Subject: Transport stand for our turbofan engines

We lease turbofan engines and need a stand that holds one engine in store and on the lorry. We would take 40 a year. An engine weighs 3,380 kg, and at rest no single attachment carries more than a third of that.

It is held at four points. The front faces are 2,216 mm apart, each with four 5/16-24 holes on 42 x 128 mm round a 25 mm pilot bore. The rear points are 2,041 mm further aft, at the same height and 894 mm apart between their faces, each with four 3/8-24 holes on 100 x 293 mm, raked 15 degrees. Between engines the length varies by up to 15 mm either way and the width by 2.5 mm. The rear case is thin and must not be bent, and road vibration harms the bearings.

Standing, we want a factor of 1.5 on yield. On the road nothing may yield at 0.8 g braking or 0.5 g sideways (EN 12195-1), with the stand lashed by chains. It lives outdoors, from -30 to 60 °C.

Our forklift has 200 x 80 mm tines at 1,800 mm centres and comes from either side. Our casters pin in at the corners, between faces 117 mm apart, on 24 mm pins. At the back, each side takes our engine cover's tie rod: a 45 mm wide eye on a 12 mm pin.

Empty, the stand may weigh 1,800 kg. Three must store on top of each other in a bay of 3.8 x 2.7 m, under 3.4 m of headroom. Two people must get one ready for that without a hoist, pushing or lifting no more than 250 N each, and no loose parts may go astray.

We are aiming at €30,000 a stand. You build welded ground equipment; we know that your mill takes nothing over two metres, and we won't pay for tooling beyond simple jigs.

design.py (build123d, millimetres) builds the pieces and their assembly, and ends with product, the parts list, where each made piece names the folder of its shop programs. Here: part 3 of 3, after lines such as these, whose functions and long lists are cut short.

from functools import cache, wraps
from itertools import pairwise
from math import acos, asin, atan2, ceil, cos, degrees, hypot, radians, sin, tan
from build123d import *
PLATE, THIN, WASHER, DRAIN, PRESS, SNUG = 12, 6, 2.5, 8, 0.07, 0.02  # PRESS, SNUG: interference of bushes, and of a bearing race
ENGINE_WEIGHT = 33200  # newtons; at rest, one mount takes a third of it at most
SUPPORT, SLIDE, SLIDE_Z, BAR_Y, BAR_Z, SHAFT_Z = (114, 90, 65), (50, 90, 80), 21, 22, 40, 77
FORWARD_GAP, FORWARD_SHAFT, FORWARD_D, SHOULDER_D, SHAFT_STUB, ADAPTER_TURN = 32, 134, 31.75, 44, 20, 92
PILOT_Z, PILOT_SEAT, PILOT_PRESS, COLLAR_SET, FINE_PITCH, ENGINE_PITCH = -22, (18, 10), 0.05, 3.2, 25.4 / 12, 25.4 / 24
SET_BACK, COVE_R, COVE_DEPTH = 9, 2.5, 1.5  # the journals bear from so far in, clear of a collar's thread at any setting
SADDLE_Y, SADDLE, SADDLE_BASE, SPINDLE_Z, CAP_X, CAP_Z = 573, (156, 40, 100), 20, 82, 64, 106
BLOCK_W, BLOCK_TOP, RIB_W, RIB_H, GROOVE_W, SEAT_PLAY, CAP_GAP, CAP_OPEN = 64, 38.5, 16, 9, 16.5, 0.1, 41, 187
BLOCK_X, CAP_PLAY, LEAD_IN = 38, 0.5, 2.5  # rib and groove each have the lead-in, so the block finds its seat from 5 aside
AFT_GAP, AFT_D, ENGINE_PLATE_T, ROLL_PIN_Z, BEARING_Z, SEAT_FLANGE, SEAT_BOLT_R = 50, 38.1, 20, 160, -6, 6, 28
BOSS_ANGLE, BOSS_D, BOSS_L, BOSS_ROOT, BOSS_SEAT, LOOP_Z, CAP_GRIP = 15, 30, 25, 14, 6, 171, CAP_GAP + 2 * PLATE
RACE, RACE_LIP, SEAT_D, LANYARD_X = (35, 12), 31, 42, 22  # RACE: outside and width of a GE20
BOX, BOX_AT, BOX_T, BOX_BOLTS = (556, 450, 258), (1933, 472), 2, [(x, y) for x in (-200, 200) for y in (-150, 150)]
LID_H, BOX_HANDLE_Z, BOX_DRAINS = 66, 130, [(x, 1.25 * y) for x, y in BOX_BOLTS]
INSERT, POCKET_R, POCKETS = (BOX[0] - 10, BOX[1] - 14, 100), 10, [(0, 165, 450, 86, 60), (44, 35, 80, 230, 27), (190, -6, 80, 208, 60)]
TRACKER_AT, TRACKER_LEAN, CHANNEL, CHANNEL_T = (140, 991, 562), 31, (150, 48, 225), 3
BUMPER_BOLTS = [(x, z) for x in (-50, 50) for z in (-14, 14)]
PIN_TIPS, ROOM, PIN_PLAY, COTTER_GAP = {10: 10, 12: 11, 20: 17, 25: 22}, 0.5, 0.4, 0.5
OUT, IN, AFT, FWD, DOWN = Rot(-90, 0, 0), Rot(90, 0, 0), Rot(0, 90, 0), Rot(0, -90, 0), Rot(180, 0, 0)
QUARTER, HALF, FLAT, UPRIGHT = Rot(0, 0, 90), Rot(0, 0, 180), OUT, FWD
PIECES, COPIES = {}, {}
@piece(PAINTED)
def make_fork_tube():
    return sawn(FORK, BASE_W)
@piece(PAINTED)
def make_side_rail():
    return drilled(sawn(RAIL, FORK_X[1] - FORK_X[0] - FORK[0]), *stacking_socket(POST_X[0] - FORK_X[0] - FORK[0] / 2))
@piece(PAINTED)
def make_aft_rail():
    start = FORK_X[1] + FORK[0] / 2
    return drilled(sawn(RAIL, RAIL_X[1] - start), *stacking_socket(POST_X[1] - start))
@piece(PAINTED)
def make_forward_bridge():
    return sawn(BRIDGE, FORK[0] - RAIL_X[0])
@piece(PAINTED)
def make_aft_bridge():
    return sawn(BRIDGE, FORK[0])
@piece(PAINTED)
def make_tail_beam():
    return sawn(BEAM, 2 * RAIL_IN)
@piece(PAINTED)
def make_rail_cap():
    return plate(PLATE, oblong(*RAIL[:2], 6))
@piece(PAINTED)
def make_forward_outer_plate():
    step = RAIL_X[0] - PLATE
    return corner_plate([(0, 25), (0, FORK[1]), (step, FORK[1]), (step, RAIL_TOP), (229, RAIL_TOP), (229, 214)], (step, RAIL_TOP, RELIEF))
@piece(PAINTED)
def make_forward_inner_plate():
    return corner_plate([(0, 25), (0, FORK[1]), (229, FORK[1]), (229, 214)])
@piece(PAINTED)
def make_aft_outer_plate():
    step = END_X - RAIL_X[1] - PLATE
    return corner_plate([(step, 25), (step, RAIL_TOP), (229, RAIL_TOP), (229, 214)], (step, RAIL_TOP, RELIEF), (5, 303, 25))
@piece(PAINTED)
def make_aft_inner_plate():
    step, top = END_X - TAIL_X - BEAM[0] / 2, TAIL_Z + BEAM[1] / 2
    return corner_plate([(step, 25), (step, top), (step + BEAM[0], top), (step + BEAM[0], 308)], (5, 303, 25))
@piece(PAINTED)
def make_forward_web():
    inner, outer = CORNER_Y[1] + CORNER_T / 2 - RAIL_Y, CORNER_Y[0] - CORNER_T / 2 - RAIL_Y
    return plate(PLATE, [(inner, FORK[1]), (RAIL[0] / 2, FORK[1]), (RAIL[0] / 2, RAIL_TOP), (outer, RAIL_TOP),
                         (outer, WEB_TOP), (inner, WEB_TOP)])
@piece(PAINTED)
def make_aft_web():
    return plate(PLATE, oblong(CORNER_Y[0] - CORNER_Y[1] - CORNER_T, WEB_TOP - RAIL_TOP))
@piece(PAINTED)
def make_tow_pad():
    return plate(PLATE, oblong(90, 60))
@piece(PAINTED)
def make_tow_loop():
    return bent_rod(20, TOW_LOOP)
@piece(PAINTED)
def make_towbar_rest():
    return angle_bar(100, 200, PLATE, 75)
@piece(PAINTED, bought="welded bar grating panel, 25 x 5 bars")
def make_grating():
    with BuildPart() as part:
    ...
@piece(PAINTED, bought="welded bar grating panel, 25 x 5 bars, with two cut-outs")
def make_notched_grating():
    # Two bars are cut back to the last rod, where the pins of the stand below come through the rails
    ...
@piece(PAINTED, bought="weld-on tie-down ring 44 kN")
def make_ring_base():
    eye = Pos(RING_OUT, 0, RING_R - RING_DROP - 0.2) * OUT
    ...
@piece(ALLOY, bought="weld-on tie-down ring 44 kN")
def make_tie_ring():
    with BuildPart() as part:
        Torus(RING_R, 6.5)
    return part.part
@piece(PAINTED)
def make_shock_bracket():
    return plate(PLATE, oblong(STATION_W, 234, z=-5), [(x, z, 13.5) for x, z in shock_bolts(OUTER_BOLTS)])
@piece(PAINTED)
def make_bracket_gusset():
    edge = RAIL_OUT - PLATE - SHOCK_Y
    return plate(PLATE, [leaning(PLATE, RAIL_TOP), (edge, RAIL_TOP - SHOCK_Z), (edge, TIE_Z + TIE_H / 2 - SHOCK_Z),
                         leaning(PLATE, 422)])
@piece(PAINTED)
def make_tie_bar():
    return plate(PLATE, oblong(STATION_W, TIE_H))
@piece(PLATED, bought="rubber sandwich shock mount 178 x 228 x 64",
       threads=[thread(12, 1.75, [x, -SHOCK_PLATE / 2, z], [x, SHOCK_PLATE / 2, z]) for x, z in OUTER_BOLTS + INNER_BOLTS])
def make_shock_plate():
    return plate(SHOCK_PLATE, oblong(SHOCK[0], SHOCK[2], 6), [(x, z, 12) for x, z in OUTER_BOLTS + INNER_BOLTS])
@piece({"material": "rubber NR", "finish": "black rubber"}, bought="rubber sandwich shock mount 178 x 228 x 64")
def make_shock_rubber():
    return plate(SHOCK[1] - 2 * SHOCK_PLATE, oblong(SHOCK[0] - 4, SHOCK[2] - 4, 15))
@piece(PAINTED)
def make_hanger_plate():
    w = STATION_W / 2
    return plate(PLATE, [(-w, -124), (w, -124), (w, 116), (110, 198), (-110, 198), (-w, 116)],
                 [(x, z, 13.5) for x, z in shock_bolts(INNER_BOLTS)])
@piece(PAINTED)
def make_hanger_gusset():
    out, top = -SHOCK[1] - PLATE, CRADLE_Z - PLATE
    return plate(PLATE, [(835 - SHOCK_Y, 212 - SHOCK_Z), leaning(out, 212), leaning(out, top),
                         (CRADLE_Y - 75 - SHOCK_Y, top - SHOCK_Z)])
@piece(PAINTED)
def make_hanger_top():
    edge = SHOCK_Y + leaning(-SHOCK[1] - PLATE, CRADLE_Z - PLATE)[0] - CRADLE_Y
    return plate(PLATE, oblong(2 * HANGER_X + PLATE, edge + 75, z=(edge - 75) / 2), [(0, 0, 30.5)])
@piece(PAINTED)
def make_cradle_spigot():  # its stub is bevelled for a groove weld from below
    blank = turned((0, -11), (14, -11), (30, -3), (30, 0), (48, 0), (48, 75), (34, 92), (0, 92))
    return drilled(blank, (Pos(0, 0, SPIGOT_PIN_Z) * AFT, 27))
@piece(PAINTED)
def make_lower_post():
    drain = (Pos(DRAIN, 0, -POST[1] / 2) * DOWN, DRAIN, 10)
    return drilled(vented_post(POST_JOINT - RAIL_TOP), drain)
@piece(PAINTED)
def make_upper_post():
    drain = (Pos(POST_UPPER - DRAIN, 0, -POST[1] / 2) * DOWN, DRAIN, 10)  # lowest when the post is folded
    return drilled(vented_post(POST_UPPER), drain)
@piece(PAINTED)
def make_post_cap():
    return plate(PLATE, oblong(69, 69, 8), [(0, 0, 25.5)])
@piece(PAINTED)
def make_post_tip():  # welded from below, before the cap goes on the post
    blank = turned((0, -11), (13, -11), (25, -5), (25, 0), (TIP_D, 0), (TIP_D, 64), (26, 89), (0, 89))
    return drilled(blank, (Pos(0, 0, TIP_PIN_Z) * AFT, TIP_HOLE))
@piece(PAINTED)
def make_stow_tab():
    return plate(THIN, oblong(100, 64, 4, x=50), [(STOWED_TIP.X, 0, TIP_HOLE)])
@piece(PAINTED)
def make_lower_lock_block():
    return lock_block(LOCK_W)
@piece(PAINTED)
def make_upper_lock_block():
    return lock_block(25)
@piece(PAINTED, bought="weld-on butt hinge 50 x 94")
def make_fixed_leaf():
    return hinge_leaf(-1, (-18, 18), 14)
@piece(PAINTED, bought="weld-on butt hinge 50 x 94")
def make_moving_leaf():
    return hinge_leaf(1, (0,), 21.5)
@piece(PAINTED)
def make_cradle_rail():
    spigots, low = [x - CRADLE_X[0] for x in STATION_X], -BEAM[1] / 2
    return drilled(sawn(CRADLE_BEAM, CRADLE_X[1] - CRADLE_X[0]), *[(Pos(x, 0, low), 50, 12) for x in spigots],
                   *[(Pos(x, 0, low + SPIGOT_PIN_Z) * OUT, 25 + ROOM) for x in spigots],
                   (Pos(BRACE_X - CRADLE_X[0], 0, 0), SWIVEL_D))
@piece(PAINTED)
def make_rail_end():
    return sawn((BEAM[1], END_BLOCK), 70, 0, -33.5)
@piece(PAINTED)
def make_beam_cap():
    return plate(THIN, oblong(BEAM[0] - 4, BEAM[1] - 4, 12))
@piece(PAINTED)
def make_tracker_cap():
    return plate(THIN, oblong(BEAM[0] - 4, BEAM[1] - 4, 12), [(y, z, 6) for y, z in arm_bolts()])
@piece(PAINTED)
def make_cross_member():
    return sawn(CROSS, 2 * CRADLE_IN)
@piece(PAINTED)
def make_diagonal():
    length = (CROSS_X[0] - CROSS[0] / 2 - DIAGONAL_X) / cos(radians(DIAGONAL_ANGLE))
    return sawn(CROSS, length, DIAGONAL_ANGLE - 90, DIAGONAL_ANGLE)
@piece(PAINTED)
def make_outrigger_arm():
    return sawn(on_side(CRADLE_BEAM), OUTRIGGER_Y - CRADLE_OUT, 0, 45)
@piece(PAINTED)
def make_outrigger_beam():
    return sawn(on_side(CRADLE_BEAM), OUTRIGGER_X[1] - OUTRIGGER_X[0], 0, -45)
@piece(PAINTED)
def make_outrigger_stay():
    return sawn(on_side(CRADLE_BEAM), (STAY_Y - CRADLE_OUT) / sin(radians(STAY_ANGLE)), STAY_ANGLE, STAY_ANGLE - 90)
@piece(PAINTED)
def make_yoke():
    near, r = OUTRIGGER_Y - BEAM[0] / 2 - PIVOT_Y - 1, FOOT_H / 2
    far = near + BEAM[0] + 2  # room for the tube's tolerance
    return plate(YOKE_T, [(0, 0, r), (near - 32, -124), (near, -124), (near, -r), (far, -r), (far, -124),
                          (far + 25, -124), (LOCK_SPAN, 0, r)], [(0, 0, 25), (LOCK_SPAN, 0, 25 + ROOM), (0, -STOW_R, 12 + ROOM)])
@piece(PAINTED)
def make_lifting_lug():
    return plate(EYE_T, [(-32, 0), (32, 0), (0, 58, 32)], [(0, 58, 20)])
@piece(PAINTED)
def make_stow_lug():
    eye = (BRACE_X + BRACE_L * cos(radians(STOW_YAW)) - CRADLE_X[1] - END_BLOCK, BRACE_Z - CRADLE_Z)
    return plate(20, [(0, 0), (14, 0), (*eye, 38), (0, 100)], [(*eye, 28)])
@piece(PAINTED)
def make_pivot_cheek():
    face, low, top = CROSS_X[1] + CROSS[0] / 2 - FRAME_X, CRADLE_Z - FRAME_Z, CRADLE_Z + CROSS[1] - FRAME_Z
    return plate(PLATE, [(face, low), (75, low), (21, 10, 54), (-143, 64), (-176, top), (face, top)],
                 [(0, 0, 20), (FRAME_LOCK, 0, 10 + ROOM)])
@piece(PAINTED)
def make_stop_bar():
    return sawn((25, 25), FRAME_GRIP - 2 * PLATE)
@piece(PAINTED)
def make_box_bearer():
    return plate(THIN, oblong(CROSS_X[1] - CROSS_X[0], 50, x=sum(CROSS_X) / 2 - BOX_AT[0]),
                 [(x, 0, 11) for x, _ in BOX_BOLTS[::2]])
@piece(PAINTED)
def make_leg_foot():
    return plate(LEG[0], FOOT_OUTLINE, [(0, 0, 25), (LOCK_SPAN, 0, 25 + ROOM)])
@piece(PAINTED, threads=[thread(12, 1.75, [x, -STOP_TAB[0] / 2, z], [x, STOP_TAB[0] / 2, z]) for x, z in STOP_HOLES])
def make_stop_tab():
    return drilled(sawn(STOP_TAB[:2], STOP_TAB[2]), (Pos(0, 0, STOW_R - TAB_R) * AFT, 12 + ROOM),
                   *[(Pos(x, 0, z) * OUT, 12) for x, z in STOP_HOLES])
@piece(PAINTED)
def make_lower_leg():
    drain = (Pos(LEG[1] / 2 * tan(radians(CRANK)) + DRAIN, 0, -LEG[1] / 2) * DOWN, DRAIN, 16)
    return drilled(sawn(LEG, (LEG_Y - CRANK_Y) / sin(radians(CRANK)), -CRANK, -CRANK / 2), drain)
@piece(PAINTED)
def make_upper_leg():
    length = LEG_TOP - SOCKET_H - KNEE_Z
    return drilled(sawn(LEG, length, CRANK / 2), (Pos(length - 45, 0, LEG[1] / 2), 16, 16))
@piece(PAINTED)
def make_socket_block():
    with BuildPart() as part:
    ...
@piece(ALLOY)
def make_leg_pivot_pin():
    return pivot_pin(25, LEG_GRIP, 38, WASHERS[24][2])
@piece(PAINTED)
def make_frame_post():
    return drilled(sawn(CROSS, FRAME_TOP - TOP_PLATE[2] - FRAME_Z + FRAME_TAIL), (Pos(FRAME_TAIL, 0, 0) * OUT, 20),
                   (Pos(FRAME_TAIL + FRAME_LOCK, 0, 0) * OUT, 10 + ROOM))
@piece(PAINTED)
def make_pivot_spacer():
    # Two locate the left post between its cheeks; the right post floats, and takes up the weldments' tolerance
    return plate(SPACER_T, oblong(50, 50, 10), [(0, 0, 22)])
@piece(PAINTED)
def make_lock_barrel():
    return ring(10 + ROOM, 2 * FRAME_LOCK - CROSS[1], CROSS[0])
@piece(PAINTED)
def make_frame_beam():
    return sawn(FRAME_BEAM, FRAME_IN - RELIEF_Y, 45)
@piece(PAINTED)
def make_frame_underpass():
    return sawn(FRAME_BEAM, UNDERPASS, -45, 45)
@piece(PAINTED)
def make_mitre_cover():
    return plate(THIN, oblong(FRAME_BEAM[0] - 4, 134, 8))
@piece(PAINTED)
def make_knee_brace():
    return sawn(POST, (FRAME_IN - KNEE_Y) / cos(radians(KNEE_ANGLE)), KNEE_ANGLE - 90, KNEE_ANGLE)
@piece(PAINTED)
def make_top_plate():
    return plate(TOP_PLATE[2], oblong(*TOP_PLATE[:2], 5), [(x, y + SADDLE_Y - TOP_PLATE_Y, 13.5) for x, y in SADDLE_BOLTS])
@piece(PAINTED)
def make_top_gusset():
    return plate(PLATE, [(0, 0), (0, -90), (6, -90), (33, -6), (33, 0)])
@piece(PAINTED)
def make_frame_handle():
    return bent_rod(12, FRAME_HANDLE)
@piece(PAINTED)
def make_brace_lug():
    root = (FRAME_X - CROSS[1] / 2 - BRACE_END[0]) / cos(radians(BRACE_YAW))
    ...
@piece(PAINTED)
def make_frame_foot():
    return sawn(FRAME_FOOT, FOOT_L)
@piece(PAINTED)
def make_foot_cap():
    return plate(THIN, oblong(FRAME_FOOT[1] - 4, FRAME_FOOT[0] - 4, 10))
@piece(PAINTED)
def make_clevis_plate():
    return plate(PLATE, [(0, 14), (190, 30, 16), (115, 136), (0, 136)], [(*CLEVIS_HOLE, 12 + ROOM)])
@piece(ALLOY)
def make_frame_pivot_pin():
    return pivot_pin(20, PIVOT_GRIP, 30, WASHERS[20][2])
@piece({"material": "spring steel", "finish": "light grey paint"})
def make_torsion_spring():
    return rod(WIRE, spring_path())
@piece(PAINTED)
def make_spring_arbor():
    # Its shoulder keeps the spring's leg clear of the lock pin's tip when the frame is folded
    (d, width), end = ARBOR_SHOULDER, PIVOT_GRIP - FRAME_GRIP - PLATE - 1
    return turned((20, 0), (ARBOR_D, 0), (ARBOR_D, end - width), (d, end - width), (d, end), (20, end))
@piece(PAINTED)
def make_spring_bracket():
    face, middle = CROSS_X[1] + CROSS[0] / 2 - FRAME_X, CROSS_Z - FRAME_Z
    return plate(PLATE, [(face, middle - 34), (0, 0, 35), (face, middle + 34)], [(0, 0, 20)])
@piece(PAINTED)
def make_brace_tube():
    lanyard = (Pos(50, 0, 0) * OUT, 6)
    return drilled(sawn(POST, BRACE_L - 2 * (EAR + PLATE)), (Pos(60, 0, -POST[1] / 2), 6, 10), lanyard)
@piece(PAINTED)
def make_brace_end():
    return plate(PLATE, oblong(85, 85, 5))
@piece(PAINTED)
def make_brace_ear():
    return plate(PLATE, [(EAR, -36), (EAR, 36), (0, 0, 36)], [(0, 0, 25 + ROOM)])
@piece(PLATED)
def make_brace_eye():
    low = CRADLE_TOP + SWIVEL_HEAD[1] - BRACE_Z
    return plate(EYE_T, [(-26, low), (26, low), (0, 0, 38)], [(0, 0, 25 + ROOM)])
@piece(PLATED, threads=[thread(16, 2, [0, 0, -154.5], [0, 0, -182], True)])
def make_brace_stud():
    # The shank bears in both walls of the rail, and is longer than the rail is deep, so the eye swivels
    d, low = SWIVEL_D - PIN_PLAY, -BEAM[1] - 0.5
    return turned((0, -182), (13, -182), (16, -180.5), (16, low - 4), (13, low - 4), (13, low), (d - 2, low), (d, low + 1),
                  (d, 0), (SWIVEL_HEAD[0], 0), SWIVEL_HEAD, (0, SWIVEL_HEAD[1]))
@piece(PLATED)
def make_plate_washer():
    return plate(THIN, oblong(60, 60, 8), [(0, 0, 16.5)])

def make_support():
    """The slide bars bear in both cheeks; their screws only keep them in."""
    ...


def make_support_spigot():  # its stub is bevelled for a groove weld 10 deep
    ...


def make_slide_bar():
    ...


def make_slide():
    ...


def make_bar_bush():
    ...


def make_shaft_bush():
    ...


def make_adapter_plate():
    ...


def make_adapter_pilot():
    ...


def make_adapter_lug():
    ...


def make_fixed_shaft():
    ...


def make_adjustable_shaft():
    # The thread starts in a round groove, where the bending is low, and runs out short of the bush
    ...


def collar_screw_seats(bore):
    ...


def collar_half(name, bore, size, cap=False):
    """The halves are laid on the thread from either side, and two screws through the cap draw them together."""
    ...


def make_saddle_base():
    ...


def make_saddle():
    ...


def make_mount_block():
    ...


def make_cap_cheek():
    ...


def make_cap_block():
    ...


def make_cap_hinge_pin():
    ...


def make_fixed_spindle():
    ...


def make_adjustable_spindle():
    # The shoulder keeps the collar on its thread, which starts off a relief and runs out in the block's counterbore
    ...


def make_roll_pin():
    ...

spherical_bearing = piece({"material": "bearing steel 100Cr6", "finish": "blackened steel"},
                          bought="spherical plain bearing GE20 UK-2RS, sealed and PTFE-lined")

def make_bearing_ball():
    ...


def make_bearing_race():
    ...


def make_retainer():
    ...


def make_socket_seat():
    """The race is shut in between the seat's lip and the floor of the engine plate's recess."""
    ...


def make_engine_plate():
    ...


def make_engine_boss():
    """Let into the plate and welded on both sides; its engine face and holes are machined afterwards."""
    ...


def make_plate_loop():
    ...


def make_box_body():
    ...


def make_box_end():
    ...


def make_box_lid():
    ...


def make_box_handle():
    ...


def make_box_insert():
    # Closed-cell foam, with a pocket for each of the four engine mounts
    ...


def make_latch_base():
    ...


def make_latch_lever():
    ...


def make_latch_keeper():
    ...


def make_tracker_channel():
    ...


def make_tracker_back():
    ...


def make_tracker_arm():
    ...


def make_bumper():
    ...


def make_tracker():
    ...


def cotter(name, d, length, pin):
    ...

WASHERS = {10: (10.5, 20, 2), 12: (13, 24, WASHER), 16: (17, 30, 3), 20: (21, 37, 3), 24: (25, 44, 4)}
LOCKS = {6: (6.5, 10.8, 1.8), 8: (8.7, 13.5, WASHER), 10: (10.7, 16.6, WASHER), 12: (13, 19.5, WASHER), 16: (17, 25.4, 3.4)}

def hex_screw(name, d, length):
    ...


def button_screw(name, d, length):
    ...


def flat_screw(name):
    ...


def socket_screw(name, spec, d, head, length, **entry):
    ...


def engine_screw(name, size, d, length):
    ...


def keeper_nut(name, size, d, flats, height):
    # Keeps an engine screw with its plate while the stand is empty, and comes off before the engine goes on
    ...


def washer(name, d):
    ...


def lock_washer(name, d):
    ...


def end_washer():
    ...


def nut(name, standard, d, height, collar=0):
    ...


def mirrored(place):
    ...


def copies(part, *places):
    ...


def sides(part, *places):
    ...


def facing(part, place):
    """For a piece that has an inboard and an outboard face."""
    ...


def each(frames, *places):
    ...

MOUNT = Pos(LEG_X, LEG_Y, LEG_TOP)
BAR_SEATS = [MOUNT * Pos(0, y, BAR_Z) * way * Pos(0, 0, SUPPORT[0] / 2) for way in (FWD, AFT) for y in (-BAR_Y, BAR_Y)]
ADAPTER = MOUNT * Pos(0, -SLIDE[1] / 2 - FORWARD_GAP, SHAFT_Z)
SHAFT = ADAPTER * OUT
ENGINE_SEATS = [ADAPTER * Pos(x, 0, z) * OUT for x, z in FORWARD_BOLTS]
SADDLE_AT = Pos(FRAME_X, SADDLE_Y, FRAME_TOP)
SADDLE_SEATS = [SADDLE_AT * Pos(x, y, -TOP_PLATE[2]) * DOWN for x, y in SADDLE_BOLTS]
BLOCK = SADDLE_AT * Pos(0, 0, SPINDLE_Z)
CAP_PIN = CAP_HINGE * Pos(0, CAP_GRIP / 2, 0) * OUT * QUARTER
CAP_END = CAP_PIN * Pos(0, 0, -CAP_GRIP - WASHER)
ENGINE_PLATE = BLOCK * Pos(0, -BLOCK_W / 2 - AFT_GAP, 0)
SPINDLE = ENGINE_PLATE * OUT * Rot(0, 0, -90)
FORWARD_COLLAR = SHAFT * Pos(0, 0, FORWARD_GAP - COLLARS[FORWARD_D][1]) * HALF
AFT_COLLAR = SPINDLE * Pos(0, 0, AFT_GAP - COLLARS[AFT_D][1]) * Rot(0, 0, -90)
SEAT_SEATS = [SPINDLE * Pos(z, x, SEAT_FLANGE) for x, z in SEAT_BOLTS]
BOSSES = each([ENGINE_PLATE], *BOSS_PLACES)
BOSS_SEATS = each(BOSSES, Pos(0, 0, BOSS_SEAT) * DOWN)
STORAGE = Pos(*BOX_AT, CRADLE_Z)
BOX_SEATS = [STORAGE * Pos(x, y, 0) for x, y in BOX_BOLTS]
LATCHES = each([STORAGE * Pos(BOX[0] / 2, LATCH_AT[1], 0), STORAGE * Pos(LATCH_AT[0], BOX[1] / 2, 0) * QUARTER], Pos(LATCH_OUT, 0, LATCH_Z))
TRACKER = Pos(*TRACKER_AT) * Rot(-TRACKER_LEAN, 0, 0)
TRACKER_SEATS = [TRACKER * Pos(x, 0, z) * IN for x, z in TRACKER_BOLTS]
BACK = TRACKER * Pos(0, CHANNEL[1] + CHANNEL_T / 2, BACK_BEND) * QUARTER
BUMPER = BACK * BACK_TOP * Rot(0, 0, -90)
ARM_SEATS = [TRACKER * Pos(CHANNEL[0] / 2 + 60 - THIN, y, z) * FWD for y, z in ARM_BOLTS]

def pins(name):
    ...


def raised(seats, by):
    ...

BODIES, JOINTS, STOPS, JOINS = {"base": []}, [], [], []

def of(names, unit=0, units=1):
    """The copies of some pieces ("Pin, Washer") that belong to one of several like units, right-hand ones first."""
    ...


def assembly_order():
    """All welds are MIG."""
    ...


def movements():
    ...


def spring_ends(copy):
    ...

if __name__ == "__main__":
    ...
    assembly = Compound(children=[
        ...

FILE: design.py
        *sides(make_support(), MOUNT),  # Support
        *sides(make_support_spigot(), MOUNT),  # Support spigot
        *sides(make_slide_bar(), *[MOUNT * Pos(0, y, BAR_Z) * AFT for y in (-BAR_Y, BAR_Y)]),  # Slide bar
        *sides(washer("Bar plate washer", 16), *BAR_SEATS),  # Bar plate washer
        *sides(lock_washer("Bar washer", 16), *raised(BAR_SEATS, WASHERS[16][2])),  # Bar washer
        *sides(hex_screw("Bar screw", 16, 25), *raised(BAR_SEATS, WASHERS[16][2] + LOCKS[16][2])),  # Bar screw
        *sides(make_slide(), MOUNT),  # Slide
        *sides(make_bar_bush(), *[MOUNT * Pos(0, y, BAR_Z) * AFT for y in (-BAR_Y, BAR_Y)]),  # Bar bush
        *sides(make_shaft_bush(), *[MOUNT * Pos(0, 0, SHAFT_Z) * way * Pos(0, 0, SLIDE[1] / 2 - back) for way, back in ((IN, SET_BACK), (OUT, 0))]),  # Shaft bush
        *facing(make_adapter_plate(), ADAPTER * Pos(0, -PLATE / 2, 0)),  # Adapter plate
        *sides(make_adapter_pilot(), ADAPTER * Pos(0, -PLATE, PILOT_Z) * IN),  # Adapter pilot
        *sides(make_adapter_lug(), ADAPTER * QUARTER),  # Adapter lug
        *copies(make_adjustable_shaft(), SHAFT),  # Adjustable shaft
        *copies(make_fixed_shaft(), mirrored(SHAFT)),  # Fixed shaft
        *copies(collar_half("Forward collar", FORWARD_D, "1-1/4-12 UNF"), FORWARD_COLLAR),  # Forward collar
        *copies(collar_half("Forward collar cap", FORWARD_D, "1-1/4-12 UNF", cap=True), FORWARD_COLLAR),  # Forward collar cap
        *sides(end_washer(), SHAFT * Pos(0, 0, FORWARD_SHAFT)),  # End washer
        *sides(lock_washer("End lock washer", 12), SHAFT * Pos(0, 0, FORWARD_SHAFT + 3)),  # End lock washer
        *sides(hex_screw("End screw", 12, 20), SHAFT * Pos(0, 0, FORWARD_SHAFT + 3 + WASHER)),  # End screw
        *sides(lock_washer("Forward engine washer", 8), *ENGINE_SEATS),  # Forward engine washer
        *sides(engine_screw("Forward engine screw", "5/16-24", 7.94, 32), *raised(ENGINE_SEATS, WASHER)),  # Forward engine screw
        *sides(keeper_nut("Forward keeper nut", "5/16-24", 7.94, 12.7, 4.8), *each(ENGINE_SEATS, Pos(0, 0, -PLATE) * DOWN)),  # Forward keeper nut

        *sides(make_saddle_base(), SADDLE_AT * Pos(0, 0, SADDLE_BASE / 2) * FLAT),  # Saddle base
        *sides(make_saddle(), BLOCK),  # Saddle
        *sides(lock_washer("Saddle washer", 12), *SADDLE_SEATS),  # Saddle washer
        *sides(hex_screw("Saddle screw", 12, 45), *raised(SADDLE_SEATS, WASHER)),  # Saddle screw
        *sides(make_cap_cheek(), *[SADDLE_AT * Pos(0, s * (CAP_GAP + PLATE) / 2, CAP_Z) for s in (-1, 1)]),  # Cap cheek
        *sides(make_cap_block(), BLOCK * Pos(0, -CAP_GAP / 2, BLOCK_TOP + CAP_PLAY + 12.5) * QUARTER),  # Cap block
        *sides(button_screw("Lanyard screw", 6, 10), SADDLE_AT * Pos(LANYARD_X, CAP_GRIP / 2, CAP_Z + 28) * OUT),  # Lanyard screw
        *sides(make_cap_hinge_pin(), CAP_PIN),  # Cap hinge pin
        *sides(washer("Cap washer", 12), CAP_END),  # Cap washer
        *sides(cotter("Cap cotter", 4, 25, 12), CAP_END * Pos(0, 0, -COTTER_GAP - 2)),  # Cap cotter
        *facing(make_mount_block(), BLOCK),  # Mount block
        *copies(make_adjustable_spindle(), SPINDLE),  # Adjustable spindle
        *copies(make_fixed_spindle(), mirrored(SPINDLE)),  # Fixed spindle
        *copies(collar_half("Aft collar", AFT_D, "1-1/2-12 UNF"), AFT_COLLAR),  # Aft collar
        *copies(collar_half("Aft collar cap", AFT_D, "1-1/2-12 UNF", cap=True), AFT_COLLAR),  # Aft collar cap
        *copies(socket_screw("Collar screw", "ISO4762 M6x12", 6, 10, 12), *each([FORWARD_COLLAR], *collar_screw_seats(FORWARD_D)), *each([AFT_COLLAR], *collar_screw_seats(AFT_D))),  # Collar screw
        *sides(make_roll_pin(), SPINDLE * Pos(-28, 0, ROLL_PIN_Z) * AFT),  # Roll pin
        *sides(make_bearing_ball(), SPINDLE * Pos(0, 0, BEARING_Z)),  # Bearing ball
        *sides(make_bearing_race(), SPINDLE * Pos(0, 0, BEARING_Z)),  # Bearing race
        *sides(make_retainer(), SPINDLE * Pos(0, 0, BEARING_Z - 8) * DOWN),  # Retainer
        *sides(lock_washer("Retainer washer", 10), SPINDLE * Pos(0, 0, BEARING_Z - 11) * DOWN),  # Retainer washer
        *sides(button_screw("Retainer screw", 10, 16), SPINDLE * Pos(0, 0, BEARING_Z - 11 - WASHER) * DOWN),  # Retainer screw
        *sides(make_socket_seat(), SPINDLE),  # Socket seat
        *sides(lock_washer("Seat washer", 6), *SEAT_SEATS),  # Seat washer
        *sides(hex_screw("Seat screw", 6, 16), *raised(SEAT_SEATS, LOCKS[6][2])),  # Seat screw
        *facing(make_engine_plate(), ENGINE_PLATE * Pos(0, -ENGINE_PLATE_T / 2, 0)),  # Engine plate
        *sides(make_engine_boss(), *BOSSES),  # Engine boss
        *sides(make_plate_loop(), ENGINE_PLATE * Pos(0, 10, LOOP_Z)),  # Plate loop
        *sides(lock_washer("Aft engine washer", 10), *BOSS_SEATS),  # Aft engine washer
        *sides(engine_screw("Aft engine screw", "3/8-24", 9.53, 38), *raised(BOSS_SEATS, WASHER)),  # Aft engine screw
        *sides(keeper_nut("Aft keeper nut", "3/8-24", 9.53, 14.3, 8.3), *raised(BOSSES, BOSS_L)),  # Aft keeper nut

        *copies(make_box_body(), STORAGE * QUARTER),  # Box body
        *copies(make_box_end(), *[STORAGE * Pos(s * (BOX[0] - BOX_T) / 2, 0, BOX[2] / 2) * QUARTER for s in (-1, 1)]),  # Box end
        *copies(make_box_handle(), *[STORAGE * Pos(s * (BOX[0] + PLATE) / 2, 0, BOX_HANDLE_Z) * QUARTER for s in (-1, 1)]),  # Box handle
        *copies(make_box_insert(), STORAGE * Pos(0, 0, BOX_T + INSERT[2])),  # Box insert
        *copies(make_box_lid(), STORAGE * Pos(0, 0, BOX[2])),  # Box lid
        *copies(make_latch_base(), *LATCHES),  # Latch base
        *copies(make_latch_lever(), *LATCHES),  # Latch lever
        *copies(make_latch_keeper(), *LATCHES),  # Latch keeper
        *copies(washer("Box washer", 10), *raised(BOX_SEATS, BOX_T)),  # Box washer
        *copies(hex_screw("Box screw", 10, 25), *raised(BOX_SEATS, BOX_T + WASHERS[10][2])),  # Box screw
        *copies(nut("Box nut", "ISO10511", 10, 8.4, 3), *each(BOX_SEATS, Pos(0, 0, -THIN) * DOWN)),  # Box nut

        *copies(make_tracker_channel(), TRACKER * Pos(0, 0, CHANNEL[2] / 2) * OUT),  # Tracker channel
        *copies(make_tracker_back(), BACK),  # Tracker back
        *copies(make_tracker_arm(), TRACKER * Pos(CHANNEL[0] / 2 + 60, 20, 86) * IN * Rot(0, 180, 0)),  # Tracker arm
        *copies(lock_washer("Arm washer", 6), *ARM_SEATS),  # Arm washer
        *copies(hex_screw("Arm screw", 6, 16), *raised(ARM_SEATS, LOCKS[6][2])),  # Arm screw
        *copies(make_tracker(), TRACKER * Pos(0, CHANNEL_T, 0)),  # Tracker
        *copies(lock_washer("Tracker washer", 6), *TRACKER_SEATS),  # Tracker washer
        *copies(button_screw("Tracker screw", 6, 16), *raised(TRACKER_SEATS, LOCKS[6][2])),  # Tracker screw
        *copies(make_bumper(), BUMPER * Pos(0, CHANNEL_T / 2 + 5, 0)),  # Bumper
        *copies(flat_screw("Bumper screw"), *[BUMPER * Pos(x, CHANNEL_T / 2 + 10, z) * OUT for x, z in BUMPER_BOLTS]),  # Bumper screw
        *copies(nut("Bumper nut", "ISO10511", 6, 5.2, 1.8), *[BUMPER * Pos(x, -CHANNEL_T / 2, z) * IN for x, z in BUMPER_BOLTS]),  # Bumper nut

        *pins("Post lock pin"),  # Post lock pin
        *pins("Post tip pin"),  # Post tip pin
        *pins("Cradle pin"),  # Cradle pin
        *pins("Leg lock pin"),  # Leg lock pin
        *pins("Leg stow pin"),  # Leg stow pin
        *pins("Mount pin"),  # Mount pin
        *pins("Frame lock pin"),  # Frame lock pin
        *pins("Brace pin"),  # Brace pin
        *pins("Cap pin"),  # Cap pin
        *pins("Ball lock pin"),  # Ball lock pin
    ])

    product = {
        "name": "Aircraft engine transportation stand", "yearly": 40, "pieces": PIECES,
        "order": assembly_order(), "joins": JOINS, "show": movements(), "bodies": BODIES, "joints": JOINTS, "stops": STOPS,
        "springs": [spring_ends(copy) for copy in of("Torsion spring")],
        "carries": [{"on": of("Adapter pilot, Bearing ball"), "newtons": ENGINE_WEIGHT}],
        "spec": {"size": [2838, 2534, 1772], "grams": 1607000, "use": "vehicle, outdoor", "celsius": [-30, 60],
                 # At rest; then on the road, to EN 12195-1: braking at 0.8 g on the aft mounts, and 0.5 g sideways on one side
                 "loads": [{"on": copy, "newtons": share * ENGINE_WEIGHT, "way": way, "at": COPIES[copy].position}
                           for on, share, way in ((of("Adapter pilot, Bearing ball"), 1 / 3, [0, 0, -1]),
                                                  (of("Bearing ball"), 0.8 / 2, [-1, 0, 0]),
                                                  (of("Adapter pilot, Bearing ball", 1, 2), 0.5 / 2, [0, -1, 0])) for copy in on]},
    }
